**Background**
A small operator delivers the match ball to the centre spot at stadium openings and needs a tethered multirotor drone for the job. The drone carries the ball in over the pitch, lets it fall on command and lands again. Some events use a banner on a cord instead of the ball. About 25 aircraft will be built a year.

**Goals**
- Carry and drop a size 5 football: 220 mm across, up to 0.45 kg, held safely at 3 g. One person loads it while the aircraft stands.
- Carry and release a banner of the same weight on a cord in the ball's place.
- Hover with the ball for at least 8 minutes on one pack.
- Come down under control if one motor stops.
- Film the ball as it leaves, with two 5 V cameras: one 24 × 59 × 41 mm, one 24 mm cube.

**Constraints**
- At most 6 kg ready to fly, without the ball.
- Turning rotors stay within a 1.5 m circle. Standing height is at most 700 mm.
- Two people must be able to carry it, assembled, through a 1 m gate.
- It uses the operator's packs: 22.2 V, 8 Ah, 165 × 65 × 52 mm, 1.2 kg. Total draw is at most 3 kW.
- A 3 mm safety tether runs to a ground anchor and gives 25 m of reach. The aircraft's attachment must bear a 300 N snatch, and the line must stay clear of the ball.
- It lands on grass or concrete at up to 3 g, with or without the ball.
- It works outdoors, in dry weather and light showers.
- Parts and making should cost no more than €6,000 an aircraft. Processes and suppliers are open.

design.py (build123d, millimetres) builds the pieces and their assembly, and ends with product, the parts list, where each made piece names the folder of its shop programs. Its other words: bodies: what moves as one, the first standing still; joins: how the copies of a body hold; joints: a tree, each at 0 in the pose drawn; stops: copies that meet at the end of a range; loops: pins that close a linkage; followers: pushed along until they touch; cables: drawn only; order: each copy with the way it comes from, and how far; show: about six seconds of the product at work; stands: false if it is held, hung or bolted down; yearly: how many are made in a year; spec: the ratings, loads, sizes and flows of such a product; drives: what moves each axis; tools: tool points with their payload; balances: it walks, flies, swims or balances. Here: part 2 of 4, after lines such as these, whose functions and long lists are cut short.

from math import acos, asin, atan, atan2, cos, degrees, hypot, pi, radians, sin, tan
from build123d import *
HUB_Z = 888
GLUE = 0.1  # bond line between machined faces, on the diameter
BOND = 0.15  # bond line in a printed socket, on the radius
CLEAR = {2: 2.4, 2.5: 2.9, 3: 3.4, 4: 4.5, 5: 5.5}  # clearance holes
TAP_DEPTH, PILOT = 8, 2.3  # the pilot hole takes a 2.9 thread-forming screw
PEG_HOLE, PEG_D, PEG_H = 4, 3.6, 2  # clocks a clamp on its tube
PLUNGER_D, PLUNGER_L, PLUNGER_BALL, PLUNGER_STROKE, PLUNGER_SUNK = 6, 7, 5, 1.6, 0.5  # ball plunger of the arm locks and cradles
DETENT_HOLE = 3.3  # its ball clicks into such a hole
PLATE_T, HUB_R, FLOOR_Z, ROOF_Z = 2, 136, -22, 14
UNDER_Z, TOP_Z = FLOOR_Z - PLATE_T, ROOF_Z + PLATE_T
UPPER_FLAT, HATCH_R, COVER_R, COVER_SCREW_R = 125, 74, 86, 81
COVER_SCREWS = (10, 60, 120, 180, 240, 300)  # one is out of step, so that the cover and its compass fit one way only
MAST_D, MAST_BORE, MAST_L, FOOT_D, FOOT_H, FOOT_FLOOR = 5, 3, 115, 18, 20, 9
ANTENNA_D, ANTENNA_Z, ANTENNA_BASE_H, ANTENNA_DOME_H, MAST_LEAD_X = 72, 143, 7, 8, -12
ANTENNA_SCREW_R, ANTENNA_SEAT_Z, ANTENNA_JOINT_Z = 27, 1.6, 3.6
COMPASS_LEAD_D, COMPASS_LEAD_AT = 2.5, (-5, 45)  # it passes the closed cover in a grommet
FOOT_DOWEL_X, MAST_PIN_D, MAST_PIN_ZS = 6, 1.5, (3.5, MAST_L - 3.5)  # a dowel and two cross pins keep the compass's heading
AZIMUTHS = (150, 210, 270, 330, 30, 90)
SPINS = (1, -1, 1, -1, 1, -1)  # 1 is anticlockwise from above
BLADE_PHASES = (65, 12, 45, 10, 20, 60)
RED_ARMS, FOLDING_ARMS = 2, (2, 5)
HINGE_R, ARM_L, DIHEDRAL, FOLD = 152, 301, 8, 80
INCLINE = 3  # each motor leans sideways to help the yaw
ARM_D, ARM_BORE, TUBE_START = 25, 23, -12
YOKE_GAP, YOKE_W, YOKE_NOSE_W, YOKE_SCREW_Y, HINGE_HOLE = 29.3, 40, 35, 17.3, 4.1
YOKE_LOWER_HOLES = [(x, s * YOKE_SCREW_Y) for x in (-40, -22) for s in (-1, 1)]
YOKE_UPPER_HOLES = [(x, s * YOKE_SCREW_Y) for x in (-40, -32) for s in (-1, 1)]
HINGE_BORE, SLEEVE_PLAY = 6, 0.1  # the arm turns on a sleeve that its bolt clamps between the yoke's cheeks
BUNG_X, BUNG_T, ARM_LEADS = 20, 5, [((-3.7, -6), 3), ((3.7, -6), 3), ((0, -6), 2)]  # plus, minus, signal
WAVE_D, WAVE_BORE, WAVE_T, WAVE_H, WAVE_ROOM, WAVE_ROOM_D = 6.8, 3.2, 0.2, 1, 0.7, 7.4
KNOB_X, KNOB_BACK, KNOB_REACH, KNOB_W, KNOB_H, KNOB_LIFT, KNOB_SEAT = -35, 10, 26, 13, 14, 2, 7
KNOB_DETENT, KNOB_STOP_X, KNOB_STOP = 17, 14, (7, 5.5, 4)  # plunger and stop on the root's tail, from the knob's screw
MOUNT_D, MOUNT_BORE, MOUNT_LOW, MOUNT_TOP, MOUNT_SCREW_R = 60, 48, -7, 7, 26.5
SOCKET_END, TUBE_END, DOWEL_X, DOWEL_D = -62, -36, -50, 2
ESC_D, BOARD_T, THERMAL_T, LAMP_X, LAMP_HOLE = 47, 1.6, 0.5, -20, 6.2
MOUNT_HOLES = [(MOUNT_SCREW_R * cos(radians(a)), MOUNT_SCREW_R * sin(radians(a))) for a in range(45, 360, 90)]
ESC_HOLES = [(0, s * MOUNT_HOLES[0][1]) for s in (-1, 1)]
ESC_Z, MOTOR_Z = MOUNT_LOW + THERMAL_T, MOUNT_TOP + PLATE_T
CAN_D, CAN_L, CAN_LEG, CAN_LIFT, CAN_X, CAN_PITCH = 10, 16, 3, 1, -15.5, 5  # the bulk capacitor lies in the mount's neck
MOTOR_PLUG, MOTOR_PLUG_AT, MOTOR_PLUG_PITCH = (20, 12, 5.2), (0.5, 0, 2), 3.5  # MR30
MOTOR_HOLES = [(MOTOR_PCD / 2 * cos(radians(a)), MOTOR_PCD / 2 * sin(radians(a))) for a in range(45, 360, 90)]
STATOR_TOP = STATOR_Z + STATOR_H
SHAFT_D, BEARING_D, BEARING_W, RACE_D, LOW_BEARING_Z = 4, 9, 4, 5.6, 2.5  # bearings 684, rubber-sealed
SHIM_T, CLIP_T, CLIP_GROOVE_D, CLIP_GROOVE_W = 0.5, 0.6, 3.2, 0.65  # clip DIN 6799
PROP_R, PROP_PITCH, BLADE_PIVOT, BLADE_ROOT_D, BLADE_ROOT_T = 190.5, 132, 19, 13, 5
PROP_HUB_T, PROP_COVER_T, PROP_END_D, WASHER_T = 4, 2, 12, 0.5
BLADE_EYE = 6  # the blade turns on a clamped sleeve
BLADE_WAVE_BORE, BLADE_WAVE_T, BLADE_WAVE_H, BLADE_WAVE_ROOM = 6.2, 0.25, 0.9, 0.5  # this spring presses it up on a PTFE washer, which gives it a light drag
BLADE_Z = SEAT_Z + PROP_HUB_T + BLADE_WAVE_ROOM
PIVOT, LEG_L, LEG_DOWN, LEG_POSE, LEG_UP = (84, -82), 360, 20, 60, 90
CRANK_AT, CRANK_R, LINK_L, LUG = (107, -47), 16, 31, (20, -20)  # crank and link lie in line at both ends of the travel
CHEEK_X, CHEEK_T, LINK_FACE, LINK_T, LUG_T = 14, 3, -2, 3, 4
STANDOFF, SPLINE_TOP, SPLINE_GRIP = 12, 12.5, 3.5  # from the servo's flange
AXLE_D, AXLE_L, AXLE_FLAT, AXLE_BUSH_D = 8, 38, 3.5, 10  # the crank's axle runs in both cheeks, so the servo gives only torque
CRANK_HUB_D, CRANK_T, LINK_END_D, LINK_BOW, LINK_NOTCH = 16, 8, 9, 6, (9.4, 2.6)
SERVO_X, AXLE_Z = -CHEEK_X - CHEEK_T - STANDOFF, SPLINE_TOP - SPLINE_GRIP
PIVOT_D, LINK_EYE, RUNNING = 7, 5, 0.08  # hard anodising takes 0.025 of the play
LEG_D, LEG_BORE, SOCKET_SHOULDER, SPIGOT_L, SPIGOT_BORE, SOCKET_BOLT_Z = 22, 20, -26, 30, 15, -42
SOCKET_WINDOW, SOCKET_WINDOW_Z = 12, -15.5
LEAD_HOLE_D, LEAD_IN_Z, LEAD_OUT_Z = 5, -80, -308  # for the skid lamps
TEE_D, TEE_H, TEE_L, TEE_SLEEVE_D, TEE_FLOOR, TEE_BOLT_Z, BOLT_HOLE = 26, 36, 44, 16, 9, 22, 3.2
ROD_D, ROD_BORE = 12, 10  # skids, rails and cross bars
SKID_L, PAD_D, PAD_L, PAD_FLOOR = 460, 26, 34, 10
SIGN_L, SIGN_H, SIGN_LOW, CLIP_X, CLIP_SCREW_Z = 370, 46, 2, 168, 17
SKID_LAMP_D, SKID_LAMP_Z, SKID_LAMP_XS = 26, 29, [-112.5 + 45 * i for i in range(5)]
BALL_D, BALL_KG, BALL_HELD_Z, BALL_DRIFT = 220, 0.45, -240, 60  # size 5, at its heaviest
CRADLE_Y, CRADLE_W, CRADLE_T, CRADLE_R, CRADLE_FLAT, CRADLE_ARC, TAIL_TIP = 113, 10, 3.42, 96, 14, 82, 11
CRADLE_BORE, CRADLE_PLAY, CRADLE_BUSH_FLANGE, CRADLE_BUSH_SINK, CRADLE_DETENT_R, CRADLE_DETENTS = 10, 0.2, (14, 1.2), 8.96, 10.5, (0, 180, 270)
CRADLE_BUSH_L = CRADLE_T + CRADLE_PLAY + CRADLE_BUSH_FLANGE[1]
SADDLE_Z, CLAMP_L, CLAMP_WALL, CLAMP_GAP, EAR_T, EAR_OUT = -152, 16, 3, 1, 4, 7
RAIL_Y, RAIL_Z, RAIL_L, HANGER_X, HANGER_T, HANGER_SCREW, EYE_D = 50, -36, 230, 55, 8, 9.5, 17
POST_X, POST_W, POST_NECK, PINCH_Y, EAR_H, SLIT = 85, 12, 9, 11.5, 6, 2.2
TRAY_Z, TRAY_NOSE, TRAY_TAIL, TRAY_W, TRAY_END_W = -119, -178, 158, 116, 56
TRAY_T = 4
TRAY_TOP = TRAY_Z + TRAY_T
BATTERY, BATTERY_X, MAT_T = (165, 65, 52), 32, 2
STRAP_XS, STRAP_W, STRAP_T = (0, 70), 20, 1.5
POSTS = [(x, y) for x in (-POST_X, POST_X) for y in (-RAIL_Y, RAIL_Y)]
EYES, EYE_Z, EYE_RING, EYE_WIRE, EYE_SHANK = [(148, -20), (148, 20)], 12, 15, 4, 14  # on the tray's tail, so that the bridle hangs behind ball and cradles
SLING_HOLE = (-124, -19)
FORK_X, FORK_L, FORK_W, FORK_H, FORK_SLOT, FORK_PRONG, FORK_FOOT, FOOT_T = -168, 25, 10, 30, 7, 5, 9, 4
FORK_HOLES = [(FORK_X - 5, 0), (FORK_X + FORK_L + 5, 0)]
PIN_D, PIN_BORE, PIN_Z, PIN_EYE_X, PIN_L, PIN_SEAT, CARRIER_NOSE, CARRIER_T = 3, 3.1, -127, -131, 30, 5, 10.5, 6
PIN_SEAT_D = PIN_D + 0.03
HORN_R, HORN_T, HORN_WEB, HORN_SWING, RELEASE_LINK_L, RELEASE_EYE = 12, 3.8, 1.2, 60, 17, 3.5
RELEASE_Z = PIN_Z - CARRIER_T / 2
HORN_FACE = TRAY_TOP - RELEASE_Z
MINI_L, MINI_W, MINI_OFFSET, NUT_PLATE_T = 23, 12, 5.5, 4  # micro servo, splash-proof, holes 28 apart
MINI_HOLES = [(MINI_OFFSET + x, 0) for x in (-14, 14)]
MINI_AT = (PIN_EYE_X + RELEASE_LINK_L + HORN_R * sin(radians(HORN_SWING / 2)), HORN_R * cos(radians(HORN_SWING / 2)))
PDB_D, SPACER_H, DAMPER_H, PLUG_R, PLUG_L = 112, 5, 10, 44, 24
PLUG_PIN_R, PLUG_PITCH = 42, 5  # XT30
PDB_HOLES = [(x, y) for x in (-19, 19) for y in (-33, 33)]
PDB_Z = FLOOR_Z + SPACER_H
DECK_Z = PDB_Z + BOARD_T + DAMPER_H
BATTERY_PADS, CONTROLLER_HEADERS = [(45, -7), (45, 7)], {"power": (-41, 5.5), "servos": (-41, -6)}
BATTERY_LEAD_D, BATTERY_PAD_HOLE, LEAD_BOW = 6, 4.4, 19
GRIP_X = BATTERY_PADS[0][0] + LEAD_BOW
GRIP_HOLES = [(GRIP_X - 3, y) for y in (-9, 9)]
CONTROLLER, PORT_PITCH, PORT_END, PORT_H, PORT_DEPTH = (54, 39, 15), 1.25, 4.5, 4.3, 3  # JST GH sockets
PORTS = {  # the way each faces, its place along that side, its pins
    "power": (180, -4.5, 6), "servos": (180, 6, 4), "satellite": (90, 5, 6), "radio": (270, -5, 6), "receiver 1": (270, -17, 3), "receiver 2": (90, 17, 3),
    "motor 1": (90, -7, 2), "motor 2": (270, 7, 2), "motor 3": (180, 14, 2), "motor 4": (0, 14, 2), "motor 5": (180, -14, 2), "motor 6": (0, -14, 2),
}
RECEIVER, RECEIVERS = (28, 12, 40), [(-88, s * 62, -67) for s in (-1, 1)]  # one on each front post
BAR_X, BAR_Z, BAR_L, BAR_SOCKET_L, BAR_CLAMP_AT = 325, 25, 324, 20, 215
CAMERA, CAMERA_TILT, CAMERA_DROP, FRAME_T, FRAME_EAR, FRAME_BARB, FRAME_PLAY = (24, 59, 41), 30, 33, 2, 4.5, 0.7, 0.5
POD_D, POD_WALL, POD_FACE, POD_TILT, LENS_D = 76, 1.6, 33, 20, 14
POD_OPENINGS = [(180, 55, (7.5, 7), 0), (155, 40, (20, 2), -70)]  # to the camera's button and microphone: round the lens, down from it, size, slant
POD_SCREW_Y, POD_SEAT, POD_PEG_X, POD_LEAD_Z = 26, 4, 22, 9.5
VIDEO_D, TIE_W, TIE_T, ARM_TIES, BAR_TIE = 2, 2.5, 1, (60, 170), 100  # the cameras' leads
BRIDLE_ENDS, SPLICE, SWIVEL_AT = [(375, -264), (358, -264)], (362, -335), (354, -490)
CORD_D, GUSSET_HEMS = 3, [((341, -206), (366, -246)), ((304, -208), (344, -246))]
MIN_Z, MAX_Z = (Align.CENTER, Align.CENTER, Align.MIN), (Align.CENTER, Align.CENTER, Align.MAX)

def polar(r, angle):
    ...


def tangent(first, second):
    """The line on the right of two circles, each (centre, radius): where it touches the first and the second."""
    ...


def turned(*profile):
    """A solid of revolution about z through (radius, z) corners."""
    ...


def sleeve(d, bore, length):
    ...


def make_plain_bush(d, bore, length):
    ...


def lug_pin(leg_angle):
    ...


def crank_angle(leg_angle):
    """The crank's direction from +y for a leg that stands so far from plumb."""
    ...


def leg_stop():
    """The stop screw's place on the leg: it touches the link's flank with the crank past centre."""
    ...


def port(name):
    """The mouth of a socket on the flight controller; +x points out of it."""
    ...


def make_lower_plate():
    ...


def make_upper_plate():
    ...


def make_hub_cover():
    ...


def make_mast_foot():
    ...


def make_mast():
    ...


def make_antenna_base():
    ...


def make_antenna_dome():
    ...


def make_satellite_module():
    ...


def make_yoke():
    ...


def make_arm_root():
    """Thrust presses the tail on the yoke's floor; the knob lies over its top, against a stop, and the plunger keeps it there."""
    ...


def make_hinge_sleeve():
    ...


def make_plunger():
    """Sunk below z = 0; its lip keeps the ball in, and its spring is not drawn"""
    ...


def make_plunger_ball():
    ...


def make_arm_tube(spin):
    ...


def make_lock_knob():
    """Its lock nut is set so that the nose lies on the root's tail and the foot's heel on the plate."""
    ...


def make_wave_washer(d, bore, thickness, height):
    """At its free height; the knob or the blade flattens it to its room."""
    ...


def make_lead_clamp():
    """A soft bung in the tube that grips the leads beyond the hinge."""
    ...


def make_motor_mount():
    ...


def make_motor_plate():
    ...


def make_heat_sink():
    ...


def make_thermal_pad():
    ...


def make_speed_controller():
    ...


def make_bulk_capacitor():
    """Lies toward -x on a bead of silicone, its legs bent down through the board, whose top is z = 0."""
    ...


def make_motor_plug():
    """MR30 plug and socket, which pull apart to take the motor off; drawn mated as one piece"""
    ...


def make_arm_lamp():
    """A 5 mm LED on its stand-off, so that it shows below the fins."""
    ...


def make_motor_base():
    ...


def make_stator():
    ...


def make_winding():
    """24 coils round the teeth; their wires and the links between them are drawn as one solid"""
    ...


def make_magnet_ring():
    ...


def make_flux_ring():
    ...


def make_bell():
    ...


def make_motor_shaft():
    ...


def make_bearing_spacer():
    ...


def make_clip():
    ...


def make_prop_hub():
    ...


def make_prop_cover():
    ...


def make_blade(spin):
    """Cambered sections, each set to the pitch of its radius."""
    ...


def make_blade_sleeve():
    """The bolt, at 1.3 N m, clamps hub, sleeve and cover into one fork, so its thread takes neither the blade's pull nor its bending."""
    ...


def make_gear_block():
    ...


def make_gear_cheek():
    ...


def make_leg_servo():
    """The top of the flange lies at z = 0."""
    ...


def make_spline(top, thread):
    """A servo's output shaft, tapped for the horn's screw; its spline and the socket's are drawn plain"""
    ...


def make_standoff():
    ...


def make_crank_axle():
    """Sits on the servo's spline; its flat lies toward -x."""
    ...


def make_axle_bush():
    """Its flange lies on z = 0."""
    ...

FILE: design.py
def make_leg_crank():
    hub, eye = ((0, 0), CRANK_HUB_D / 2), ((CRANK_R, 0), LINK_END_D / 2)
    with BuildPart() as p:
        with BuildSketch():
            Polygon(*tangent(hub, eye), *tangent(eye, hub), align=None)
            Circle(CRANK_HUB_D / 2)
            Circle(AXLE_D / 2, mode=Mode.SUBTRACT)
            with Locations((CRANK_R, 0)):
                Circle(LINK_END_D / 2)
                Circle(1.5, mode=Mode.SUBTRACT)
        extrude(amount=CRANK_T)
        with Locations((0, 0, CRANK_T / 2)):
            Cylinder(2, CRANK_HUB_D, rotation=(0, 90, 0), align=MAX_Z, mode=Mode.SUBTRACT)
    return p.part


def make_gear_link():
    """Bowed round the crank's axle, which it passes with the leg up; the stop screw bears on its straight flank."""
    width, depth = LINK_NOTCH
    with BuildPart() as p:
        with BuildSketch():
            Polygon((0, 0), (LINK_L, 0), (LINK_L / 2 + 4, LINK_BOW), (LINK_L / 2 - 4, LINK_BOW), align=None)
            offset(amount=LINK_END_D / 2)
            with Locations((LINK_L / 2, depth - width)):
                SlotOverall(2 * width, width, rotation=90, mode=Mode.SUBTRACT)
            with Locations((0, 0), (LINK_L, 0)):
                Circle(LINK_EYE / 2, mode=Mode.SUBTRACT)
        extrude(amount=LINK_T)
    return p.part


def make_link_bush(eye, screw, link_t):
    r, bore, h = (eye - RUNNING) / 2, screw / 2 + 0.05, link_t + 0.3
    return turned((bore, 0), (r - 0.2, 0), (r, 0.2), (r, h), (r + 1, h), (r + 1, h + 1), (bore, h + 1))


def make_pivot_bush():
    return make_plain_bush(PIVOT_D - RUNNING, HINGE_HOLE, 2 * CHEEK_X)


def make_leg_socket():
    """The leg runs down -z from the pivot; the lug points outward."""
    half, spigot, end, lug = LEG_D / 2, (LEG_BORE - 2 * GLUE) / 2, SOCKET_SHOULDER - SPIGOT_L, LUG[1] - SOCKET_SHOULDER
    with BuildPart() as p:
        with BuildSketch(Plane.YZ):
            Circle(7.5)
            Polygon((-7.5, 0), (-half, -18), (-half, SOCKET_SHOULDER), (half, SOCKET_SHOULDER), (half, -18), (7.5, 0), align=None)
        extrude(amount=half, both=True)
        Cylinder(6, 2 * CHEEK_X - 0.3, rotation=(0, 90, 0))
        with BuildSketch(Plane.YZ.offset(LINK_FACE)):
            rim = tangent((LUG, lug), (leg_stop(), 3.8)) + tangent((leg_stop(), 3.8), ((0, 0), 7.5))
            Polygon((0, 0), (0, SOCKET_SHOULDER), (LUG[0], SOCKET_SHOULDER), *rim, align=None)
            with Locations(LUG):
                Circle(lug)
            with Locations(leg_stop()):
                Circle(3.8)
            with Locations(LUG, leg_stop()):
                Circle(1.5, mode=Mode.SUBTRACT)
        extrude(amount=-LUG_T)
        add(turned((SPIGOT_BORE / 2, SOCKET_SHOULDER), (SPIGOT_BORE / 2, end), (spigot - 0.25, end), (spigot, end + 0.25), (spigot, SOCKET_SHOULDER)))
        Cylinder(PIVOT_D / 2, 40, rotation=(0, 90, 0), mode=Mode.SUBTRACT)
        with Locations((0, 0, SOCKET_WINDOW_Z)):
            Cylinder(SOCKET_WINDOW / 2, 40, rotation=(0, 90, 0), mode=Mode.SUBTRACT)
        with Locations((0, 0, SOCKET_BOLT_Z)):
            Cylinder(BOLT_HOLE / 2, 40, rotation=(0, 90, 0), mode=Mode.SUBTRACT)
    return p.part


def make_leg_tube():
    end = TEE_FLOOR - LEG_L
    with BuildPart() as p:
        with Locations((0, 0, end)):
            add(sleeve(LEG_D, LEG_BORE, SOCKET_SHOULDER - end))
        with Locations((0, 0, SOCKET_BOLT_Z), (0, 0, TEE_BOLT_Z - LEG_L)):
            Cylinder(BOLT_HOLE / 2, 40, rotation=(0, 90, 0), mode=Mode.SUBTRACT)
        with Locations((20, 0, LEAD_IN_Z), (0, 0, LEAD_OUT_Z)):
            Cylinder(LEAD_HOLE_D / 2, 40, rotation=(0, 90, 0), mode=Mode.SUBTRACT)
        with Locations((0, 0, SADDLE_Z)):
            Cylinder(PEG_HOLE / 2, LEG_D, rotation=(90, 0, 0), align=MIN_Z, mode=Mode.SUBTRACT)
    return p.part


def make_grommet(bore=3.2, wall=1.6):
    r = LEAD_HOLE_D / 2
    return turned((bore / 2, -wall - 0.7), (r + 0.4, -wall - 0.7), (r + 0.7, -wall), (r, -wall), (r, 0), (r + 1, 0), (r + 1, 0.8), (bore / 2, 0.8))


def make_tee():
    r, floor = LEG_D / 2 + BOND, TEE_FLOOR
    with BuildPart() as p:
        add(turned((0, -4), (6, -4), (TEE_D / 2, floor - 2), (TEE_D / 2, TEE_H), (0, TEE_H)))
        with Locations(Plane.YZ):
            add(turned((0, -TEE_L / 2), (TEE_SLEEVE_D / 2 - 0.6, -TEE_L / 2), (TEE_SLEEVE_D / 2, 4 - TEE_L / 2), (TEE_SLEEVE_D / 2, TEE_L / 2 - 4), (TEE_SLEEVE_D / 2 - 0.6, TEE_L / 2), (0, TEE_L / 2)))
        add(turned((0, floor), (r, floor), (r, TEE_H - 0.5), (r + 0.5, TEE_H), (0, TEE_H)), mode=Mode.SUBTRACT)
        Cylinder(ROD_D / 2 + BOND, TEE_L, rotation=(0, 90, 0), mode=Mode.SUBTRACT)
        with Locations((0, 0, TEE_BOLT_Z)):
            Cylinder(1.65, 40, rotation=(0, 90, 0), mode=Mode.SUBTRACT)
    return p.part


def make_rod(length):
    with BuildPart() as p:
        with Locations((0, 0, -length / 2)):
            add(sleeve(ROD_D, ROD_BORE, length))
    return p.part


def make_skid():
    return make_rod(SKID_L - 2 * PAD_FLOOR)


def make_skid_pad():
    with BuildPart() as p:
        with BuildSketch(Plane.XZ):
            with BuildLine():
                ThreePointArc((8, -PAD_L), (PAD_D / 2, -PAD_L / 2 + 2), (9.5, -1))
                Polyline((9.5, -1), (8, 0), (0, 0), (0, -PAD_FLOOR), (ROD_D / 2, -PAD_FLOOR), (ROD_D / 2, -PAD_L), (8, -PAD_L))
            make_face()
        revolve(axis=Axis.Z)
    return p.part


def make_skid_board():
    with BuildPart() as p:
        with BuildSketch() as s:
            with Locations((0, SIGN_LOW + SIGN_H / 2)):
                Rectangle(SIGN_L, SIGN_H)
            Polygon((-26, SIGN_LOW), (26, SIGN_LOW), (18, SIGN_LOW + 6), (-18, SIGN_LOW + 6), align=None, mode=Mode.SUBTRACT)
            fillet(s.vertices(), 3)
            with Locations((-CLIP_X, CLIP_SCREW_Z), (CLIP_X, CLIP_SCREW_Z)):
                Circle(CLEAR[3] / 2, mode=Mode.SUBTRACT)
        extrude(amount=PLATE_T)
    return p.part


def make_board_clip():
    face = TEE_D / 2
    with BuildPart() as p:
        with BuildSketch(Plane.YZ):
            Circle(TEE_SLEEVE_D / 2)
            Polygon((2, -5), (face, SIGN_LOW), (face, CLIP_SCREW_Z + 6), (face - 4, CLIP_SCREW_Z + 6), (face - 4, 11), (2, 6), align=None)
            Circle(ROD_D / 2 + BOND, mode=Mode.SUBTRACT)
        extrude(amount=6, both=True)
        with Locations((0, face, CLIP_SCREW_Z)):
            Cylinder(CLEAR[3] / 2, 10, rotation=(90, 0, 0), mode=Mode.SUBTRACT)
    return p.part


def make_skid_lamp():
    return turned((0, 0), (SKID_LAMP_D / 2, 0), (SKID_LAMP_D / 2, 1.2), (SKID_LAMP_D / 2 - 3, 2.5), (0, 2.5))


def ear_x(tube):
    return tube / 2 + EAR_OUT - 0.5


def make_clamp_cap(tube, ear=EAR_T, hole=CLEAR[3]):
    """Half of a clamp, on the +y side of a tube along z."""
    with BuildPart() as p:
        with BuildSketch() as s:
            Circle(tube / 2 + CLAMP_WALL)
            Rectangle(2 * ear_x(tube) + 8, 2 * ear + CLAMP_GAP)
            Circle(tube / 2, mode=Mode.SUBTRACT)
            with Locations((0, CLAMP_GAP / 2)):
                Rectangle(60, 30, align=(Align.CENTER, Align.MIN), mode=Mode.INTERSECT)
        extrude(amount=CLAMP_L / 2, both=True)
        fillet(p.edges().filter_by(Axis.Y).filter_by(lambda e: abs(e.center().X) > ear_x(tube)), 3.5)
        with Locations((-ear_x(tube), 0), (ear_x(tube), 0)):
            Cylinder(hole / 2, 20, rotation=(90, 0, 0), mode=Mode.SUBTRACT)
    return p.part


# The cradle, seen from its leg: upright beside the ball when the leg is down.
CRADLE_ON_LEG = Rot(-LEG_DOWN, 0, 0) * Pos(0, CRADLE_Y - PIVOT[0], BALL_HELD_Z - PIVOT[1])
CRADLE_SEAT = Pos(0, CRADLE_T, 0) * Rot(90, 0, 0)  # on the cradle's back, +z toward the ball


def make_cradle_saddle():
    seat = Pos(0, 0, -SADDLE_Z) * CRADLE_ON_LEG * CRADLE_SEAT
    with BuildPart() as p:
        with BuildSketch(Plane(seat)):
            with Locations((0, -3)):
                RectangleRounded(LEG_D + 2, 2 * CRADLE_FLAT, 4)
        with BuildSketch(Plane.XZ.offset(8)):
            with Locations((0, -9)):
                RectangleRounded(LEG_D - 2, 2 * CLAMP_L + 2, 4)
        loft()
        add(make_clamp_cap(LEG_D, 2 * EAR_T, PILOT), rotation=(0, 0, 180))
        Cylinder(LEG_D / 2, 60, mode=Mode.SUBTRACT)
        with Locations((0, -LEG_D / 2, 0)):
            Cylinder(PEG_D / 2, 2 * PEG_H, rotation=(90, 0, 0))
        with Locations(seat):
            Cylinder(2.5, 8, align=MAX_Z, mode=Mode.SUBTRACT)
            with Locations((0, -CRADLE_DETENT_R)):
                Cylinder(PLUNGER_D / 2 + BOND, PLUNGER_SUNK + PLUNGER_L, align=MAX_Z, mode=Mode.SUBTRACT)
    return p.part


def make_cradle_bush():
    """Clamped on the saddle by a countersunk screw; the cradle turns under its flange."""
    r, bore, flange, neck = (CRADLE_BORE - CRADLE_PLAY) / 2, CLEAR[4] / 2, CRADLE_BUSH_FLANGE[0] / 2, CRADLE_T + CRADLE_PLAY
    return turned((bore, 0), (r - 0.3, 0), (r, 0.3), (r, neck), (flange, neck), (flange, CRADLE_BUSH_L), (CRADLE_BUSH_SINK / 2, CRADLE_BUSH_L), (bore, CRADLE_BUSH_L - CRADLE_BUSH_SINK / 2 + bore))


def cradle_middle():
    """The flat part, where the three strips meet; the tail starts toward -y."""
    with BuildSketch() as s:
        Circle(CRADLE_FLAT)
        Rectangle(2 * CRADLE_FLAT, CRADLE_W)
        Rectangle(CRADLE_W, CRADLE_FLAT, align=(Align.CENTER, Align.MAX))
        Circle(CRADLE_BORE / 2, mode=Mode.SUBTRACT)
        with Locations(*[polar(CRADLE_DETENT_R, a) for a in CRADLE_DETENTS]):
            Circle(DETENT_HOLE / 2, mode=Mode.SUBTRACT)
    return s.sketch


def make_cradle():
    """A T of strip: two arms round the ball's equator and a tail under it. The ball lies toward -y."""
    def arc(angle, tip):
        with BuildSketch() as s:
            with Locations((0, -CRADLE_R)):
                Circle(CRADLE_R + CRADLE_T)
                Circle(CRADLE_R, mode=Mode.SUBTRACT)
                Polygon((0, 0), polar(3 * CRADLE_R, 90 - angle), (0, 3 * CRADLE_R), align=None, mode=Mode.INTERSECT)
            if tip:
                with Locations((CRADLE_R, -CRADLE_R)):
                    Rectangle(CRADLE_T, tip, align=(Align.MIN, Align.MAX))
        return s.sketch

    with BuildPart() as p:
        with BuildSketch(Plane.XZ):
            add(cradle_middle())
        extrude(amount=-CRADLE_T)
        for place, angle, tip in ((Pos(CRADLE_FLAT, 0), CRADLE_ARC, 0), (Pos(-CRADLE_FLAT, 0) * Rot(0, 180, 0), CRADLE_ARC, 0), (Pos(0, 0, -CRADLE_FLAT) * Rot(0, 90, 0), 90, TAIL_TIP)):
            extrude(place * arc(angle, tip), amount=CRADLE_W / 2, both=True)
    return p.part


# ---------------------------------------------------------------- rails, tray and release

def make_rail():
    return make_rod(RAIL_L)


def make_rail_hanger():
    top, half = UNDER_Z - RAIL_Z, HANGER_SCREW + 3.5
    with BuildPart() as p:
        with BuildSketch() as s:
            Polygon((-half, top), (-half, top - 7), (-6, -EYE_D / 2), (6, -EYE_D / 2), (half, top - 7), (half, top), align=None)
            fillet(s.vertices().filter_by(lambda v: v.Y < top), 6)
            Circle((ROD_D + GLUE) / 2, mode=Mode.SUBTRACT)
        extrude(amount=HANGER_T)
        with Locations(*[(x, top, HANGER_T / 2) for x in (-HANGER_SCREW, HANGER_SCREW)]):
            Cylinder(1.5, TAP_DEPTH, rotation=(90, 0, 0), align=MIN_Z, mode=Mode.SUBTRACT)
    return p.part


def make_tray_post():
    """A slit eye on the rail, so that the tray slides for balance."""
    foot, half, ear = TRAY_TOP - RAIL_Z, POST_W / 2, PINCH_Y + 5.5
    with BuildPart() as p:
        with BuildSketch() as s:
            Polygon((0, 0), *tangent(((0, 0), EYE_D / 2), ((-half, -POST_NECK), 0)), (-half, foot), (half, foot), (half, -EAR_H), (ear, -EAR_H), (ear, EAR_H), polar(EYE_D / 2, 81), align=None)
            fillet(s.vertices().filter_by(lambda v: abs(v.Y) == EAR_H), 2.5)
            fillet(s.vertices().filter_by(lambda v: v.Y == -POST_NECK), 10)
            Circle(EYE_D / 2)
            Circle(ROD_D / 2, mode=Mode.SUBTRACT)
            Rectangle(30, SLIT, align=(Align.MIN, Align.CENTER), mode=Mode.SUBTRACT)
            with Locations((0, foot / 2)):
                SlotOverall(-foot - 28, 7, rotation=90, mode=Mode.SUBTRACT)
        extrude(amount=HANGER_T)
        with Locations(Pos(PINCH_Y, 0, HANGER_T / 2) * Rot(-90, 0, 0)):
            Cylinder(1.5, 8, align=MIN_Z, mode=Mode.SUBTRACT)
            Cylinder(CLEAR[3] / 2, 8, align=MAX_Z, mode=Mode.SUBTRACT)
        with Locations(Pos(0, foot, HANGER_T / 2) * Rot(-90, 0, 0)):
            Cylinder(1.5, TAP_DEPTH, align=MIN_Z, mode=Mode.SUBTRACT)
    return p.part


def make_tray():
    half, end, shoulder = TRAY_W / 2, TRAY_END_W / 2, POST_X + 12
    side = [(TRAY_NOSE, end - 8), (-128, end), (-shoulder, half), (14 - POST_X, half), (-55, 43), (55, 43), (POST_X - 14, half), (shoulder, half), (TRAY_TAIL, end)]
    with BuildPart() as p:
        with BuildSketch() as s:
            Polygon(*[(x, -y) for x, y in side], *side[::-1], align=None)
            fillet(s.vertices(), 8)
            with Locations(*[(x, t * (BATTERY[1] + STRAP_T) / 2) for x in STRAP_XS for t in (-1, 1)]):
                SlotOverall(STRAP_W + 5, 4, mode=Mode.SUBTRACT)
            with Locations((-40, 0), (BATTERY_X, 0)):
                SlotOverall(36, 16, mode=Mode.SUBTRACT)
            with Locations(MINI_AT):
                with Locations((MINI_OFFSET, 0)):
                    RectangleRounded(MINI_L + 0.4, MINI_W + 0.4, 1.8, mode=Mode.SUBTRACT)
                with Locations(*MINI_HOLES):
                    Circle(1.05, mode=Mode.SUBTRACT)
            with Locations(*POSTS, *FORK_HOLES):
                Circle(CLEAR[3] / 2, mode=Mode.SUBTRACT)
            with Locations(*EYES):
                Circle(CLEAR[5] / 2, mode=Mode.SUBTRACT)
            with Locations(SLING_HOLE):
                Circle(2, mode=Mode.SUBTRACT)
        extrude(amount=TRAY_T)
    return p.part


def make_battery_mat():
    with BuildPart() as p:
        with BuildSketch():
            RectangleRounded(BATTERY[0] - 10, BATTERY[1] - 7, 5)
        extrude(amount=MAT_T)
    return p.part


def make_box(size, corner):
    with BuildPart() as p:
        Box(*size, align=MIN_Z)
        fillet(p.edges(), corner)
    return p.part


def make_strap():
    """Drawn as a closed loop without its buckle"""
    height = BATTERY[2] + MAT_T + TRAY_T
    with BuildPart() as p:
        with BuildSketch(Plane.YZ):
            with Locations((0, height / 2)):
                RectangleRounded(BATTERY[1] + 2 * STRAP_T, height + 2 * STRAP_T, 1 + STRAP_T)
                RectangleRounded(BATTERY[1], height, 1, mode=Mode.SUBTRACT)
        extrude(amount=STRAP_W / 2, both=True)
    return p.part


def make_release_fork():
    """Hangs from z = 0; x counts from its front prong."""
    front, back = -FORK_FOOT, FORK_L + FORK_FOOT
    with BuildPart() as p:
        with BuildSketch(Plane.XZ) as s:
            Polygon((front, 0), (front, -FOOT_T), (0, -FOOT_T), (0, -FORK_H), (FORK_L - 8, -FORK_H), (FORK_L, -15), (FORK_L, -FOOT_T), (back, -FOOT_T), (back, 0), align=None)
            fillet(s.vertices().filter_by(lambda v: v.Y < 0 and v.X in (0, FORK_L) and v.Y > -FORK_H), 2.5)
            with Locations((FORK_PRONG + FORK_SLOT / 2, -FORK_H)):
                SlotOverall(2 * (FORK_H - 3), FORK_SLOT, rotation=90, mode=Mode.SUBTRACT)
            fillet(s.vertices().group_by(Axis.Y)[0], 1.5)
        extrude(amount=FORK_W / 2, both=True)
        with Locations(*[(x - FORK_X, y) for x, y in FORK_HOLES]):
            Cylinder(1.5, 12, mode=Mode.SUBTRACT)
        with Locations((0, 0, PIN_Z - TRAY_Z)):
            Cylinder(PIN_BORE / 2, 3 * FORK_L, rotation=(0, 90, 0), mode=Mode.SUBTRACT)
    return p.part


def make_pin_carrier():
    """The link's screw stands at the origin; the pin is bonded in from -x with retaining compound."""
    with BuildPart() as p:
        with BuildSketch():
            with Locations((-CARRIER_NOSE, 0)):
                RectangleRounded(CARRIER_NOSE + 3.5, 7, 1.5, align=(Align.MIN, Align.CENTER))
            Circle(1, mode=Mode.SUBTRACT)
        extrude(amount=CARRIER_T / 2, both=True)
        with Locations(Pos(-CARRIER_NOSE, 0, 0) * Rot(0, 90, 0)):
            Cylinder(PIN_SEAT_D / 2, PIN_SEAT + 1, align=MIN_Z, mode=Mode.SUBTRACT)
    return p.part


def make_release_link():
    with BuildPart() as p:
        with BuildSketch() as s:
            with Locations((0, 0), (RELEASE_LINK_L, 0)):
                Circle(RELEASE_EYE / 2 + 2)
            with Locations((RELEASE_LINK_L / 2, 0)):
                Rectangle(RELEASE_LINK_L, RELEASE_EYE + 1)
            fillet(s.vertices().filter_by(lambda v: abs(v.Y) > 1), 4)
            with Locations((0, 0), (RELEASE_LINK_L, 0)):
                Circle(RELEASE_EYE / 2, mode=Mode.SUBTRACT)
        extrude(amount=PLATE_T)
    return p.part


def make_release_horn():
    with BuildPart() as p:
        with BuildSketch(Plane.XY.offset(HORN_FACE)):
            Circle(3.5)
            SlotCenterPoint((HORN_R / 2, 0), (HORN_R, 0), 5.2)
            with Locations((HORN_R, 0)):
                Circle(1, mode=Mode.SUBTRACT)
            Circle(1.1, mode=Mode.SUBTRACT)
        extrude(amount=-HORN_T)
        Cylinder(1.97, HORN_FACE - HORN_WEB, align=MIN_Z, mode=Mode.SUBTRACT)
    return p.part


def make_nut_plate():
    """Takes the micro servo's two screws, under the tray."""
    with BuildPart() as p:
        with BuildSketch():
            with Locations((MINI_OFFSET, 0)):
                RectangleRounded(MINI_L + 11, MINI_W + 5, 3)
                RectangleRounded(MINI_L + 0.4, MINI_W + 0.4, 1.8, mode=Mode.SUBTRACT)
            with Locations(*MINI_HOLES):
                Circle(1, mode=Mode.SUBTRACT)
        extrude(amount=NUT_PLATE_T)
    return p.part


def make_release_servo():
    with BuildPart() as p:
        with BuildSketch(Plane.XY.offset(-17)):
            with Locations((MINI_OFFSET, 0)):
                RectangleRounded(MINI_L, MINI_W, 1.8)
        extrude(amount=22)
        with BuildSketch():
            with Locations((MINI_OFFSET, 0)):
                RectangleRounded(MINI_L + 9.5, MINI_W - 0.5, 1.5)
            with Locations(*MINI_HOLES):
                Circle(1.05, mode=Mode.SUBTRACT)
        extrude(amount=-2)
        Cylinder(5.4, 8.5, align=MIN_Z)
        Cylinder(2, 8.5, align=MIN_Z, mode=Mode.SUBTRACT)
    return p.part


# ---------------------------------------------------------------- electronics

def make_distribution_board():
    with BuildPart() as p:
        with BuildSketch():
            Circle(PDB_D / 2)
            with Locations(*PDB_HOLES):
                Circle(1.6, mode=Mode.SUBTRACT)
            with Locations(*BATTERY_PADS):
                Circle(BATTERY_PAD_HOLE / 2, mode=Mode.SUBTRACT)
            with PolarLocations(PLUG_PIN_R, 6, start_angle=30), GridLocations(0, PLUG_PITCH, 1, 2):
                Circle(0.95, mode=Mode.SUBTRACT)
        extrude(amount=BOARD_T)
    return p.part


def make_cord_grip():
    """Stands on the lower plate; the battery leads snap in at the top of their bow."""
    apex = PDB_Z + BOARD_T + LEAD_BOW - FLOOR_Z
    with BuildPart() as p:
        with BuildSketch(Plane.XZ):
            Polygon((-7, 0), (1.5, 0), (2, apex - 6), (2, apex + 4), (-2, apex + 4), (-2, apex - 6), (-7, 11), align=None)
        extrude(amount=13, both=True)
        with BuildSketch(Plane.YZ):
            with Locations(*[(y, apex) for _, y in BATTERY_PADS]):
                Circle(BATTERY_LEAD_D / 2)
                Polygon((-2.2, 0), (2.2, 0), (2.8, 5), (-2.8, 5), align=None)
        extrude(amount=8, both=True, mode=Mode.SUBTRACT)
        with Locations(*[(x - GRIP_X, y) for x, y in GRIP_HOLES]):
            Cylinder(PILOT / 2, 9, align=MIN_Z, mode=Mode.SUBTRACT)
    return p.part


def make_board_spacer():
    return sleeve(7, 3.2, SPACER_H)


def make_damper():
    return turned((0, 4), (1.5, 4), (1.5, 0), (4, 0), (4, 2), (3.3, 5), (4, 8), (4, DAMPER_H), (1.5, DAMPER_H), (1.5, 5.4), (0, 5.4))


def make_controller_plate():
    x, y = PDB_HOLES[-1]
    with BuildPart() as p:
        with BuildSketch():
            RectangleRounded(2 * x + 12, 2 * y + 12, 6)
            with Locations((0, -y + 4), (0, y - 4)):
                SlotOverall(22, 9, mode=Mode.SUBTRACT)
            Circle(11, mode=Mode.SUBTRACT)
            with Locations(*PDB_HOLES):
                Circle(CLEAR[3] / 2, mode=Mode.SUBTRACT)
        extrude(amount=PLATE_T)
    return p.part


def make_flight_controller():
    """A keyed, latching socket for each lead, with that lead's number of pins."""
    with BuildPart() as p:
        add(make_box(CONTROLLER, 2))
        for name, (_, _, pins) in PORTS.items():
            with Locations(port(name)):
                Box(2 * PORT_DEPTH, (pins - 1) * PORT_PITCH + PORT_END, PORT_H, mode=Mode.SUBTRACT)
    return p.part


def make_arm_plug():
    """XT30 socket, lying along x; the arm's plug, which pulls out, is drawn in one piece with it"""
    with BuildPart() as p:
        with BuildSketch(Plane.YZ) as s:
            Rectangle(10.2, 5.2, align=(Align.CENTER, Align.MIN))
            chamfer(s.vertices().group_by(Axis.X)[-1], 1.4)
        extrude(amount=PLUG_L)
        with Locations((PLUG_L / 2 + 1, 0, 5.2)):
            Box(0.6, 12, 1, mode=Mode.SUBTRACT)
    return p.part


def make_battery_plug():
    """AS150 plug and socket, which pull apart to change the battery; drawn mated as one piece"""
    return turned((0, -27), (4.5, -27), (6, -20), (6, -2), (6.8, -2), (6.8, 2), (6, 2), (6, 20), (4.5, 27), (0, 27))


# ---------------------------------------------------------------- cameras, tether and ball

def make_cross_bar():
    with BuildPart() as p:
        add(make_rod(BAR_L))
        with Locations((0, 0, POD_PEG_X)):
            Cylinder(PEG_HOLE / 2, ROD_D, rotation=(0, 90, 0), align=MIN_Z, mode=Mode.SUBTRACT)
    return p.part


def make_cable_tie(tube):
    """Round a tube along z and a camera's lead on its +x side."""
    with BuildSketch() as inside:
        Circle(tube / 2)
        r, c = tube / 2, (tube - VIDEO_D) / (tube + VIDEO_D)
        s, reach = (1 - c * c) ** 0.5, (tube + VIDEO_D) / 2
        Polygon((r * c, -r * s), (reach + VIDEO_D / 2 * c, -VIDEO_D / 2 * s), (reach + VIDEO_D / 2 * c, VIDEO_D / 2 * s), (r * c, r * s), align=None)
        with Locations((reach, 0)):
            Circle(VIDEO_D / 2)
    with BuildPart() as p:
        with BuildSketch():
            add(offset(inside.sketch, TIE_T, mode=Mode.PRIVATE))
            with Locations((-r - 2, 0)):
                Rectangle(3.6, 4.5)
            add(inside.sketch, mode=Mode.SUBTRACT)
        extrude(amount=TIE_W / 2, both=True)
    return p.part


# A bar clamp on the rear right arm: z along the arm, +y outward.
BAR_CLAMP = Rot(0, 0, 30) * Pos(HINGE_R, 0, 0) * Rot(0, -DIHEDRAL, 0) * Pos(BAR_CLAMP_AT, 0, 0) * Rot(0, 90, 0)


def make_bar_saddle(hand):
    """hand 1 sits on the rear right and front left arms; -1 is its mirror image."""
    socket = BAR_CLAMP.inverse() * Pos(BAR_X, BAR_L / 2, BAR_Z) * Rot(90, 0, 0)
    r = ROD_D / 2 + BOND
    with BuildPart() as p:
        with Locations(socket):
            add(turned((0, -18), (6, -18), (EYE_D / 2, -6), (EYE_D / 2, BAR_SOCKET_L), (0, BAR_SOCKET_L)))
        split(bisect_by=Plane.XZ.offset(CLAMP_GAP + 1), keep=Keep.TOP)
        add(make_clamp_cap(ARM_D, 2 * EAR_T, PILOT), rotation=(0, 0, 180))
        Cylinder(ARM_D / 2, 80, mode=Mode.SUBTRACT)
        with Locations(socket):
            add(turned((0, 0), (r, 0), (r, BAR_SOCKET_L - 0.5), (r + 0.5, BAR_SOCKET_L), (0, BAR_SOCKET_L)), mode=Mode.SUBTRACT)
        if hand < 0:
            mirror(about=Plane.YZ, mode=Mode.REPLACE)
    return p.part


def make_camera_frame():
    """Hangs by a slit eye from the bar, which runs along y. The camera looks to +x and snaps in from behind, over a rib on the springy floor."""
    depth, width, height = (size + FRAME_PLAY for size in CAMERA)
    middle, rib = -CAMERA_DROP - FRAME_PLAY / 2, -CAMERA_DROP - CAMERA[2] / 2
    floor = rib - FRAME_PLAY
    with BuildPart() as p:
        with BuildSketch(Plane.YZ):
            with Locations((0, middle)):
                RectangleRounded(width + 2 * FRAME_T, height + 2 * FRAME_T, 5)
        extrude(amount=depth / 2 + FRAME_T, both=True)
        with BuildSketch(Plane.XZ):
            Circle(EYE_D / 2)
            Rectangle(12, 12, align=(Align.CENTER, Align.MAX))
            with Locations((0, FRAME_EAR)):
                Rectangle(16, 13.5, align=(Align.MAX, Align.MAX))
            Circle(ROD_D / 2, mode=Mode.SUBTRACT)
            Rectangle(20, 2 * CLAMP_GAP, align=(Align.MAX, Align.CENTER), mode=Mode.SUBTRACT)
        extrude(amount=8, both=True)
        for lip, reach in ((0, -2 * depth), (1.5, depth)):
            with BuildSketch(Plane.YZ.offset(depth / 2)):
                with Locations((0, middle)):
                    RectangleRounded(width - 2 * lip, height - 2 * lip, 3)
            extrude(amount=reach, mode=Mode.SUBTRACT)
        with BuildSketch(Plane.XZ):
            Polygon((-depth / 2 - FRAME_T, floor), (depth / 2, floor), (depth / 2, rib), (-depth / 2, rib), (-depth / 2, rib + FRAME_BARB), align=None)
        extrude(amount=6, both=True)
        with Locations((-12, 0, 0)):
            Cylinder(PILOT / 2, 10, align=MAX_Z, mode=Mode.SUBTRACT)
            Cylinder(1.6, 5, align=MIN_Z, mode=Mode.SUBTRACT)
    return p.part


def make_camera():
    depth = CAMERA[0]
    with BuildPart() as p:
        Box(*CAMERA)
        fillet(p.edges().filter_by(Axis.X), 3)
        with Locations(Pos(depth / 2, 14, 6) * Rot(0, 90, 0)):
            add(turned((0, 0), (11, 0), (11, 7), (8.5, 7), (8, 6), (0, 7)))
        with Locations((depth / 2, -17, -8)):
            Cylinder(5.5, 2, rotation=(0, 90, 0))
    return p.part


def make_pod_shell(front):
    """Half of the yellow ball, toward +z; the two clamp the bar, which runs along x."""
    r = POD_D / 2
    with BuildPart() as p:
        Sphere(r)
        Sphere(r - POD_WALL, mode=Mode.SUBTRACT)
        if front:
            with Locations((0, 0, POD_FACE)):
                Cylinder(r, 10, align=MIN_Z, mode=Mode.SUBTRACT)
                Cylinder((r**2 - POD_FACE**2) ** 0.5 - 0.1, 2.5, align=MAX_Z)
            Cylinder(LENS_D / 2 + BOND, r, align=MIN_Z, mode=Mode.SUBTRACT)
            for azimuth, down, size, slant in POD_OPENINGS:
                with BuildSketch(Plane(Rot(0, 0, azimuth) * Rot(0, down, 0) * Pos(0, 0, r))):
                    SlotOverall(*size, rotation=slant)
                extrude(amount=-3 * POD_WALL, mode=Mode.SUBTRACT)
        with BuildPart(mode=Mode.PRIVATE) as ribs:
            Cylinder(ROD_D / 2 + 2, POD_D, rotation=(0, 90, 0))
            with Locations((0, -POD_SCREW_Y), (0, POD_SCREW_Y)):
                Cylinder(4.5, POD_D)
            Box(3, POD_D, 12)
            Sphere(r - POD_WALL / 2, mode=Mode.INTERSECT)
            Box(26, 26, POD_D, mode=Mode.SUBTRACT)
        add(ribs.part)
        split(bisect_by=Plane.XY.offset(CLAMP_GAP / 2), keep=Keep.TOP)
        Cylinder(ROD_D / 2, POD_D, rotation=(0, 90, 0), mode=Mode.SUBTRACT)
        if front:
            with Locations((0, 0, POD_LEAD_Z)):
                Cylinder(VIDEO_D / 2 + 0.2, r, rotation=(0, 90, 0), align=MIN_Z, mode=Mode.SUBTRACT)
        else:
            with Locations((POD_PEG_X, 0, ROD_D / 2 - PEG_H)):
                Cylinder(PEG_D / 2, PEG_H + 1, align=MIN_Z)
        with Locations((0, -POD_SCREW_Y), (0, POD_SCREW_Y)):
            if front:
                Cylinder(PILOT / 2, 12, align=MIN_Z, mode=Mode.SUBTRACT)
            else:
                Cylinder(1.6, r, align=MIN_Z, mode=Mode.SUBTRACT)
                with Locations((0, 0, POD_SEAT)):
                    Cylinder(3.1, r, align=MIN_Z, mode=Mode.SUBTRACT)
    return p.part


def make_pod_camera():
    with BuildPart() as p:
        with BuildSketch():
            RectangleRounded(24, 24, 4)
        extrude(amount=-18)
        add(turned((0, 0), (LENS_D / 2, 0), (LENS_D / 2, 4), (4, 5.5), (0, 6)))
    return p.part


def make_swivel():
    """Its two eyes turn on each other; drawn as one solid"""
    return turned((0, -20), (3, -20), (3, -14), (6.5, -9), (6.5, 9), (3, 14), (3, 20), (0, 20))


def make_gusset():
    """A web between the bridle's two legs, which are sewn into its hems."""
    with BuildPart() as p:
        with BuildSketch():
            Polygon(*GUSSET_HEMS[1], *GUSSET_HEMS[0][::-1], align=None)
        extrude(amount=0.4, both=True)
        for top, low in GUSSET_HEMS:
            run = Vector(low) - Vector(top)
            with Locations(Plane((Vector(top) + Vector(low)) / 2, z_dir=run)):
                Cylinder(CORD_D / 2 + 0.8, run.length + 4)
                Cylinder(CORD_D / 2, run.length + 4, mode=Mode.SUBTRACT)
    return p.part


def make_ball():
    """Without its panels and valve"""
    with BuildPart() as p:
        Sphere(BALL_D / 2)
        Sphere(BALL_D / 2 - 2.5, mode=Mode.SUBTRACT)
    return p.part


# ---------------------------------------------------------------- standard parts

def socket_screw(d, length, head, key):
    with BuildPart() as p:
        add(turned((0, -length), (0.38 * d, -length), (d / 2, 0.12 * d - length), (d / 2, 0), *head, (0, head[-1][1])))
        with BuildSketch(Plane.XY.offset(head[-1][1])):
            RegularPolygon(key / 2, 6, major_radius=False)
        extrude(amount=-0.6 * head[-1][1], mode=Mode.SUBTRACT)
    return p.part


def make_button_screw(d, length):  # ISO 7380
    across, h, key = {2.5: (4.7, 1.4, 1.5), 3: (5.7, 1.65, 2), 4: (7.6, 2.2, 2.5)}[d]
    return socket_screw(d, length, [(across / 2, 0), (across / 2, 0.15 * h), (0.42 * across, 0.55 * h), (0.24 * across, h)], key)


def make_cap_screw(d, length):  # ISO 4762
    across, key = {2: (3.8, 1.5), 2.5: (4.5, 2), 3: (5.5, 2.5)}[d]
    return socket_screw(d, length, [(across / 2, 0), (across / 2, 0.9 * d), (across / 2 - 0.1 * d, d)], key)


def make_countersunk_screw(d, length):  # ISO 10642
    with BuildPart() as p:
        add(turned((0, -length), (0.38 * d, -length), (d / 2, 0.12 * d - length), (d / 2, -0.62 * d), (1.12 * d, 0), (0, 0)))
        with BuildSketch():
            RegularPolygon(1.25, 6, major_radius=False)
        extrude(amount=-1.5, mode=Mode.SUBTRACT)
    return p.part


def make_set_screw(d, length):  # ISO 4026
    with BuildPart() as p:
        add(turned((0, -length), (0.31 * d, -length), (d / 2, 0.19 * d - length), (d / 2, 0), (0, 0)))
        with BuildSketch():
            RegularPolygon(1, 6, major_radius=False)
        extrude(amount=-1.5, mode=Mode.SUBTRACT)
    return p.part


def make_tapping_screw(d, length):
    return turned((0, -length), (0.1 * d, -length), (d / 2, 0.8 * d - length), (d / 2, 0), (0.95 * d, 0), (0.95 * d, 0.48 * d), (0.62 * d, 0.83 * d), (0, 0.83 * d))

def make_nut(d):  # ISO 10511
    flats, height = {3: (5.5, 4), 4: (7, 5), 5: (8, 6.2)}[d]
    with BuildPart() as p:
        with BuildSketch():
            RegularPolygon(flats / 2, 6, major_radius=False)
        extrude(amount=0.8 * d)
        Cylinder(0.45 * flats, height, align=MIN_Z)
        Cylinder(d / 2, 20, mode=Mode.SUBTRACT)
    return p.part


def make_broaching_nut():
    """The knurl, 4.7 across, cuts into the plate; it is drawn at the hole's size"""
    return turned((1.5, -1.5), (2.1, -1.5), (2.1, 0), (2.8, 0), (2.8, 1.5), (1.5, 1.5))


def make_eye_bolt():
    """Its nut holds the ring fore and aft, in the plane of the tether's pull."""
    with BuildPart() as p:
        add(turned((0, -EYE_SHANK), (2, -EYE_SHANK), (2.5, 0.5 - EYE_SHANK), (2.5, 0), (6.5, 0), (6.5, 2), (4, 5), (0, 5)))
        with Locations((0, 0, EYE_Z)):
            Torus(EYE_RING / 2, EYE_WIRE / 2, rotation=(90, 0, 0))
    return p.part


def make_dowel(d, length):  # ISO 2338
    return turned((0, 0), (0.4 * d, 0), (d / 2, 0.1 * d), (d / 2, length - 0.1 * d), (0.4 * d, length), (0, length))


# ---------------------------------------------------------------- places

HUB = Pos(0, 0, HUB_Z)
FLIP = Rot(180, 0, 0)
TO_X, TO_MINUS_X, TO_Y, TO_MINUS_Y = Rot(0, 90, 0), Rot(0, -90, 0), Rot(-90, 0, 0), Rot(90, 0, 0)  # where a piece's +z points
ACROSS = Plane.YZ.location  # a piece drawn in (y, z), its thickness along x
YOKES = [HUB * Rot(0, 0, a) * Pos(HINGE_R, 0, 0) for a in AZIMUTHS]
KNOBS = [yoke * Pos(KNOB_X, 0, TOP_Z) for yoke in YOKES]
KNOB_PLUNGERS = [knob * Pos(KNOB_DETENT, 0, KNOB_LIFT) for knob in KNOBS]
ARMS = [yoke * Rot(0, -DIHEDRAL, 0) for yoke in YOKES]
MOUNTS = [arm * Pos(ARM_L, 0, 0) * Rot(spin * INCLINE, 0, 0) for arm, spin in zip(ARMS, SPINS)]
MOTORS = [mount * Pos(0, 0, MOTOR_Z) for mount in MOUNTS]
ROTORS = [motor * Rot(0, 0, phase) for motor, phase in zip(MOTORS, BLADE_PHASES)]
BLADES = [[rotor * Rot(0, 0, a) * Pos(BLADE_PIVOT, 0, BLADE_Z) for a in (0, 180)] for rotor in ROTORS]
BEARING_ZS = (LOW_BEARING_Z, STATOR_TOP - BEARING_W)

SIDES = [HUB, HUB * Rot(0, 0, 180)]  # right, left
LEGS = [side * Pos(0, *PIVOT) * Rot(LEG_POSE, 0, 0) for side in SIDES]
SKIDS = [leg * Pos(0, 0, -LEG_L) for leg in LEGS]
SADDLES = [leg * Pos(0, 0, SADDLE_Z) for leg in LEGS]
CRADLE_SEATS = [leg * CRADLE_ON_LEG * CRADLE_SEAT for leg in LEGS]
CRADLE_PLUNGERS = [seat * Pos(0, -CRADLE_DETENT_R, 0) for seat in CRADLE_SEATS]
SERVOS = [side * Pos(SERVO_X, *CRANK_AT) * ACROSS for side in SIDES]
CRANKS = [servo * Rot(0, 0, crank_angle(LEG_POSE)) for servo in SERVOS]
CRANK_PIN = tuple(c + v for c, v in zip(CRANK_AT, polar(CRANK_R, crank_angle(LEG_POSE))))
LUG_PIN = lug_pin(LEG_POSE)
LINK_ANGLE = degrees(atan2(LUG_PIN[1] - CRANK_PIN[1], LUG_PIN[0] - CRANK_PIN[0]))
LINK_PINS = [side * Pos(LINK_FACE, *pin) * ACROSS for side in SIDES for pin in (CRANK_PIN, LUG_PIN)]

RAILS = [side * Pos(0, RAIL_Y, RAIL_Z) for side in SIDES]
# The front posts turn their ears inward, so that a key reaches their pinch screws with the receivers on
POST_EYES = [HUB * Pos(s * x, s * RAIL_Y, RAIL_Z) * Rot(0, 0, 180 if x < 0 else 0) for s in (1, -1) for x in (-POST_X, POST_X)]
MINI = HUB * Pos(*MINI_AT, TRAY_TOP) * FLIP
RELEASE_PINS = [HUB * Pos(x, 0, RELEASE_Z) * FLIP for x in (PIN_EYE_X + RELEASE_LINK_L, PIN_EYE_X)]

BAR_CLAMPS = [side * BAR_CLAMP for side in SIDES] + [side * Rot(0, 0, -60) * BAR_CLAMP * Rot(0, 0, 180) for side in SIDES]  # rear right, front left, rear left, front right
VIDEO_ARMS = [ARMS[4], ARMS[1]]
FRAME = HUB * Pos(-BAR_X, 0, BAR_Z) * Rot(0, CAMERA_TILT, 0)
POD = HUB * Pos(BAR_X, 0, BAR_Z) * Rot(0, -90 - POD_TILT, 0) * Rot(0, 0, 90)
MAST = HUB * Pos(0, 0, TOP_Z + PLATE_T + FOOT_FLOOR)
ANTENNA = HUB * Pos(0, 0, ANTENNA_Z)
DECK = HUB * Pos(0, 0, DECK_Z + PLATE_T)
BATTERY_PLUGS = [HUB * Pos(186, -12, -46) * Rot(0, 107, 0), HUB * Pos(176, 12, -56) * Rot(0, 100, 0)]
SWIVEL = HUB * Pos(SWIVEL_AT[0], 0, SWIVEL_AT[1])
BALL_AT = (BALL_DRIFT, 0, BALL_D / 2)

if __name__ == "__main__":
    yoke, root, knob, mount, motor_plate = make_yoke(), make_arm_root(), make_lock_knob(), make_motor_mount(), make_motor_plate()
    left_tube, right_tube, left_blade, right_blade = make_arm_tube(1), make_arm_tube(-1), make_blade(1), make_blade(-1)
    sink, pad, esc, lamp, dowel = make_heat_sink(), make_thermal_pad(), make_speed_controller(), make_arm_lamp(), make_dowel(DOWEL_D, 6)
    base, stator, winding, magnets, ring, bell, shaft = make_motor_base(), make_stator(), make_winding(), make_magnet_ring(), make_flux_ring(), make_bell(), make_motor_shaft()
    outer_ring, inner_ring = sleeve(BEARING_D, RACE_D + 0.1, BEARING_W), sleeve(RACE_D, SHAFT_D, BEARING_W)
    shim, clip, washer, insert = sleeve(RACE_D, SHAFT_D + 0.1, SHIM_T), make_clip(), sleeve(7, 3.2, WASHER_T), turned((2, -6), (2.5, -6), (2.5, 0), (2, 0))
    race_spacer, prop_hub, prop_cover = make_bearing_spacer(), make_prop_hub(), make_prop_cover()
    blade_sleeve, blade_washer, hinge_sleeve = make_blade_sleeve(), sleeve(PROP_END_D, BLADE_EYE, WASHER_T), make_hinge_sleeve()
    plunger, plunger_ball, can, motor_plug = make_plunger(), make_plunger_ball(), make_bulk_capacitor(), make_motor_plug()
    block, cheek, servo, link, socket = make_gear_block(), make_gear_cheek(), make_leg_servo(), make_gear_link(), make_leg_socket()
    spline, standoff, axle, axle_bush, crank = make_spline(SPLINE_TOP, 3), make_standoff(), make_crank_axle(), make_axle_bush(), make_leg_crank()
    link_bush, small_bush, pivot_bush = make_link_bush(LINK_EYE, 3, LINK_T), make_link_bush(RELEASE_EYE, 2, PLATE_T), make_pivot_bush()
    leg_tube, tee, skid, skid_pad, skid_board, board_clip, skid_lamp = make_leg_tube(), make_tee(), make_skid(), make_skid_pad(), make_skid_board(), make_board_clip(), make_skid_lamp()
    saddle, leg_cap, arm_cap, cradle, cradle_bush = make_cradle_saddle(), make_clamp_cap(LEG_D), make_clamp_cap(ARM_D), make_cradle(), make_cradle_bush()
    rail, hanger, post, strap, bar = make_rail(), make_rail_hanger(), make_tray_post(), make_strap(), make_cross_bar()
    right_saddle, left_saddle = make_bar_saddle(1), make_bar_saddle(-1)
    spacer, damper, plug, battery_plug, cover_nut = make_board_spacer(), make_damper(), make_arm_plug(), make_battery_plug(), make_broaching_nut()
    m25 = {n: make_button_screw(2.5, n) for n in (8, 22)}
    m3 = {n: make_button_screw(3, n) for n in (6, 8, 10, 12, 16, 30, 35)}
    m2 = {n: make_cap_screw(2, n) for n in (6, 10)}
    m4x45, nut3, nut4, nut5, washer5 = make_button_screw(4, 45), make_nut(3), make_nut(4), make_nut(5), sleeve(10, 5.3, 1)
    axle_screw, set_screw, sunk_screw, mast_pin = make_cap_screw(3, 40), make_set_screw(4, 4), make_countersunk_screw(4, 10), make_dowel(MAST_PIN_D, 8)
    small_tapping, tapping, long_tapping = make_tapping_screw(2.2, 9.5), make_tapping_screw(2.9, 9.5), make_tapping_screw(2.9, 13)
    wave_washer, blade_wave_washer = make_wave_washer(WAVE_D, WAVE_BORE, WAVE_T, WAVE_H), make_wave_washer(PROP_END_D, BLADE_WAVE_BORE, BLADE_WAVE_T, BLADE_WAVE_H)
    bung, arm_tie, bar_tie = make_lead_clamp(), make_cable_tie(ARM_D), make_cable_tie(ROD_D)
    stop_screw, grommet, eye_bolt, receiver = make_cap_screw(3, LUG_T), make_grommet(), make_eye_bolt(), make_box(RECEIVER, 1.5)
    ear_face = EAR_T + CLAMP_GAP / 2

    assembly = Compound(children=[
        HUB * Pos(0, 0, UNDER_Z) * make_lower_plate(),  # Lower plate-1
        HUB * Pos(0, 0, ROOF_Z) * make_upper_plate(),  # Upper plate-1
        HUB * Pos(0, 0, TOP_Z) * make_hub_cover(),  # Hub cover-1
        HUB * Pos(*COMPASS_LEAD_AT, TOP_Z + PLATE_T) * make_grommet(COMPASS_LEAD_D, PLATE_T),  # Cover grommet-1
        *[HUB * Pos(*polar(COVER_SCREW_R, a), ROOF_Z) * FLIP * cover_nut for a in COVER_SCREWS],  # Cover nut
        *[HUB * Pos(*polar(COVER_SCREW_R, a), TOP_Z + PLATE_T) * m3[6] for a in COVER_SCREWS],  # Cover screw
        HUB * Pos(0, 0, TOP_Z + PLATE_T) * make_mast_foot(),  # Mast foot-1
        HUB * Pos(0, 0, TOP_Z) * FLIP * m3[8],  # Mast screw-1
        HUB * Pos(FOOT_DOWEL_X, 0, TOP_Z) * dowel,  # Foot dowel-1
        MAST * make_mast(),  # Mast-1
        *[MAST * Pos(0, -4, z) * TO_Y * mast_pin for z in MAST_PIN_ZS],  # Mast pin
        ANTENNA * make_antenna_base(),  # Antenna base-1
        ANTENNA * Pos(0, 0, ANTENNA_BASE_H) * make_antenna_dome(),  # Antenna dome-1
        ANTENNA * Pos(0, 0, ANTENNA_SEAT_Z) * make_satellite_module(),  # Satellite module-1
        *[ANTENNA * Pos(*polar(ANTENNA_SCREW_R, a), ANTENNA_SEAT_Z) * FLIP * small_tapping for a in (0, 120, 240)],  # Antenna screw
        *[at * yoke for at in YOKES[:RED_ARMS]],  # Red yoke
        *[at * yoke for at in YOKES[RED_ARMS:]],  # Black yoke
        *[at * Pos(x, y, UNDER_Z) * FLIP * m25[8] for at in YOKES for x, y in YOKE_LOWER_HOLES],  # Lower yoke screw
        *[at * Pos(x, y, TOP_Z) * m25[8] for at in YOKES for x, y in YOKE_UPPER_HOLES],  # Upper yoke screw
        *[at * Pos(0, -YOKE_NOSE_W / 2, 0) * TO_MINUS_Y * m4x45 for at in YOKES],  # Hinge bolt
        *[at * Pos(0, (SLEEVE_PLAY - YOKE_GAP) / 2, 0) * TO_Y * hinge_sleeve for at in YOKES],  # Hinge sleeve
        *[at * Pos(0, YOKE_NOSE_W / 2, 0) * TO_Y * nut4 for at in YOKES],  # Hinge nut
        *[at * knob for at in KNOBS],  # Lock knob
        *[at * Pos(0, 0, WAVE_H) * FLIP * wave_washer for at in KNOBS],  # Knob wave washer
        *[at * Pos(0, 0, KNOB_SEAT) * washer for at in KNOBS],  # Knob washer
        *[at * Pos(0, 0, KNOB_SEAT + WASHER_T) * m3[16] for at in KNOBS],  # Knob screw
        *[at * Pos(0, 0, -PLATE_T) * FLIP * nut3 for at in KNOBS],  # Knob nut
        *[at * plunger for at in KNOB_PLUNGERS],  # Lock plunger
        *[at * plunger_ball for at in KNOB_PLUNGERS],  # Lock plunger ball
        *[at * root for at in YOKES[:RED_ARMS]],  # Red arm root
        *[at * root for at in YOKES[RED_ARMS:]],  # Black arm root
        *[at * left_tube for at in ARMS[0::2]],  # Arm tube CCW
        *[at * right_tube for at in ARMS[1::2]],  # Arm tube CW
        *[at * Pos(BUNG_X - BUNG_T / 2, 0, 0) * ACROSS * bung for at in ARMS],  # Lead clamp
        *[at * mount for at in MOUNTS[:RED_ARMS]],  # Red motor mount
        *[at * mount for at in MOUNTS[RED_ARMS:]],  # Black motor mount
        *[at * Pos(DOWEL_X, 0, -14.8) * dowel for at in MOUNTS],  # Mount dowel
        *[at * Pos(0, 0, MOUNT_TOP) * motor_plate for at in MOUNTS],  # Motor plate
        *[at * Pos(x, y, MOTOR_Z) * m25[22] for at in MOUNTS for x, y in MOUNT_HOLES],  # Mount screw
        *[at * Pos(0, 0, MOUNT_LOW) * sink for at in MOUNTS],  # Heat sink
        *[at * Pos(0, 0, MOUNT_LOW) * pad for at in MOUNTS],  # Thermal pad
        *[at * Pos(0, 0, ESC_Z) * esc for at in MOUNTS],  # Speed controller
        *[at * Pos(x, y, ESC_Z + BOARD_T) * m2[6] for at in MOUNTS for x, y in ESC_HOLES],  # Controller screw
        *[at * Pos(CAN_X, 0, ESC_Z + BOARD_T) * can for at in MOUNTS],  # Bulk capacitor
        *[at * Pos(MOTOR_PLUG_AT) * motor_plug for at in MOUNTS],  # Motor plug
        *[at * Pos(LAMP_X, 0, ESC_Z) * FLIP * lamp for at in MOUNTS[:RED_ARMS]],  # Red lamp
        *[at * Pos(LAMP_X, 0, ESC_Z) * FLIP * lamp for at in MOUNTS[RED_ARMS:]],  # Green lamp
        *[at * base for at in MOTORS],  # Motor base
        *[at * Pos(x, y, -PLATE_T) * FLIP * m3[6] for at in MOTORS for x, y in MOTOR_HOLES],  # Motor screw
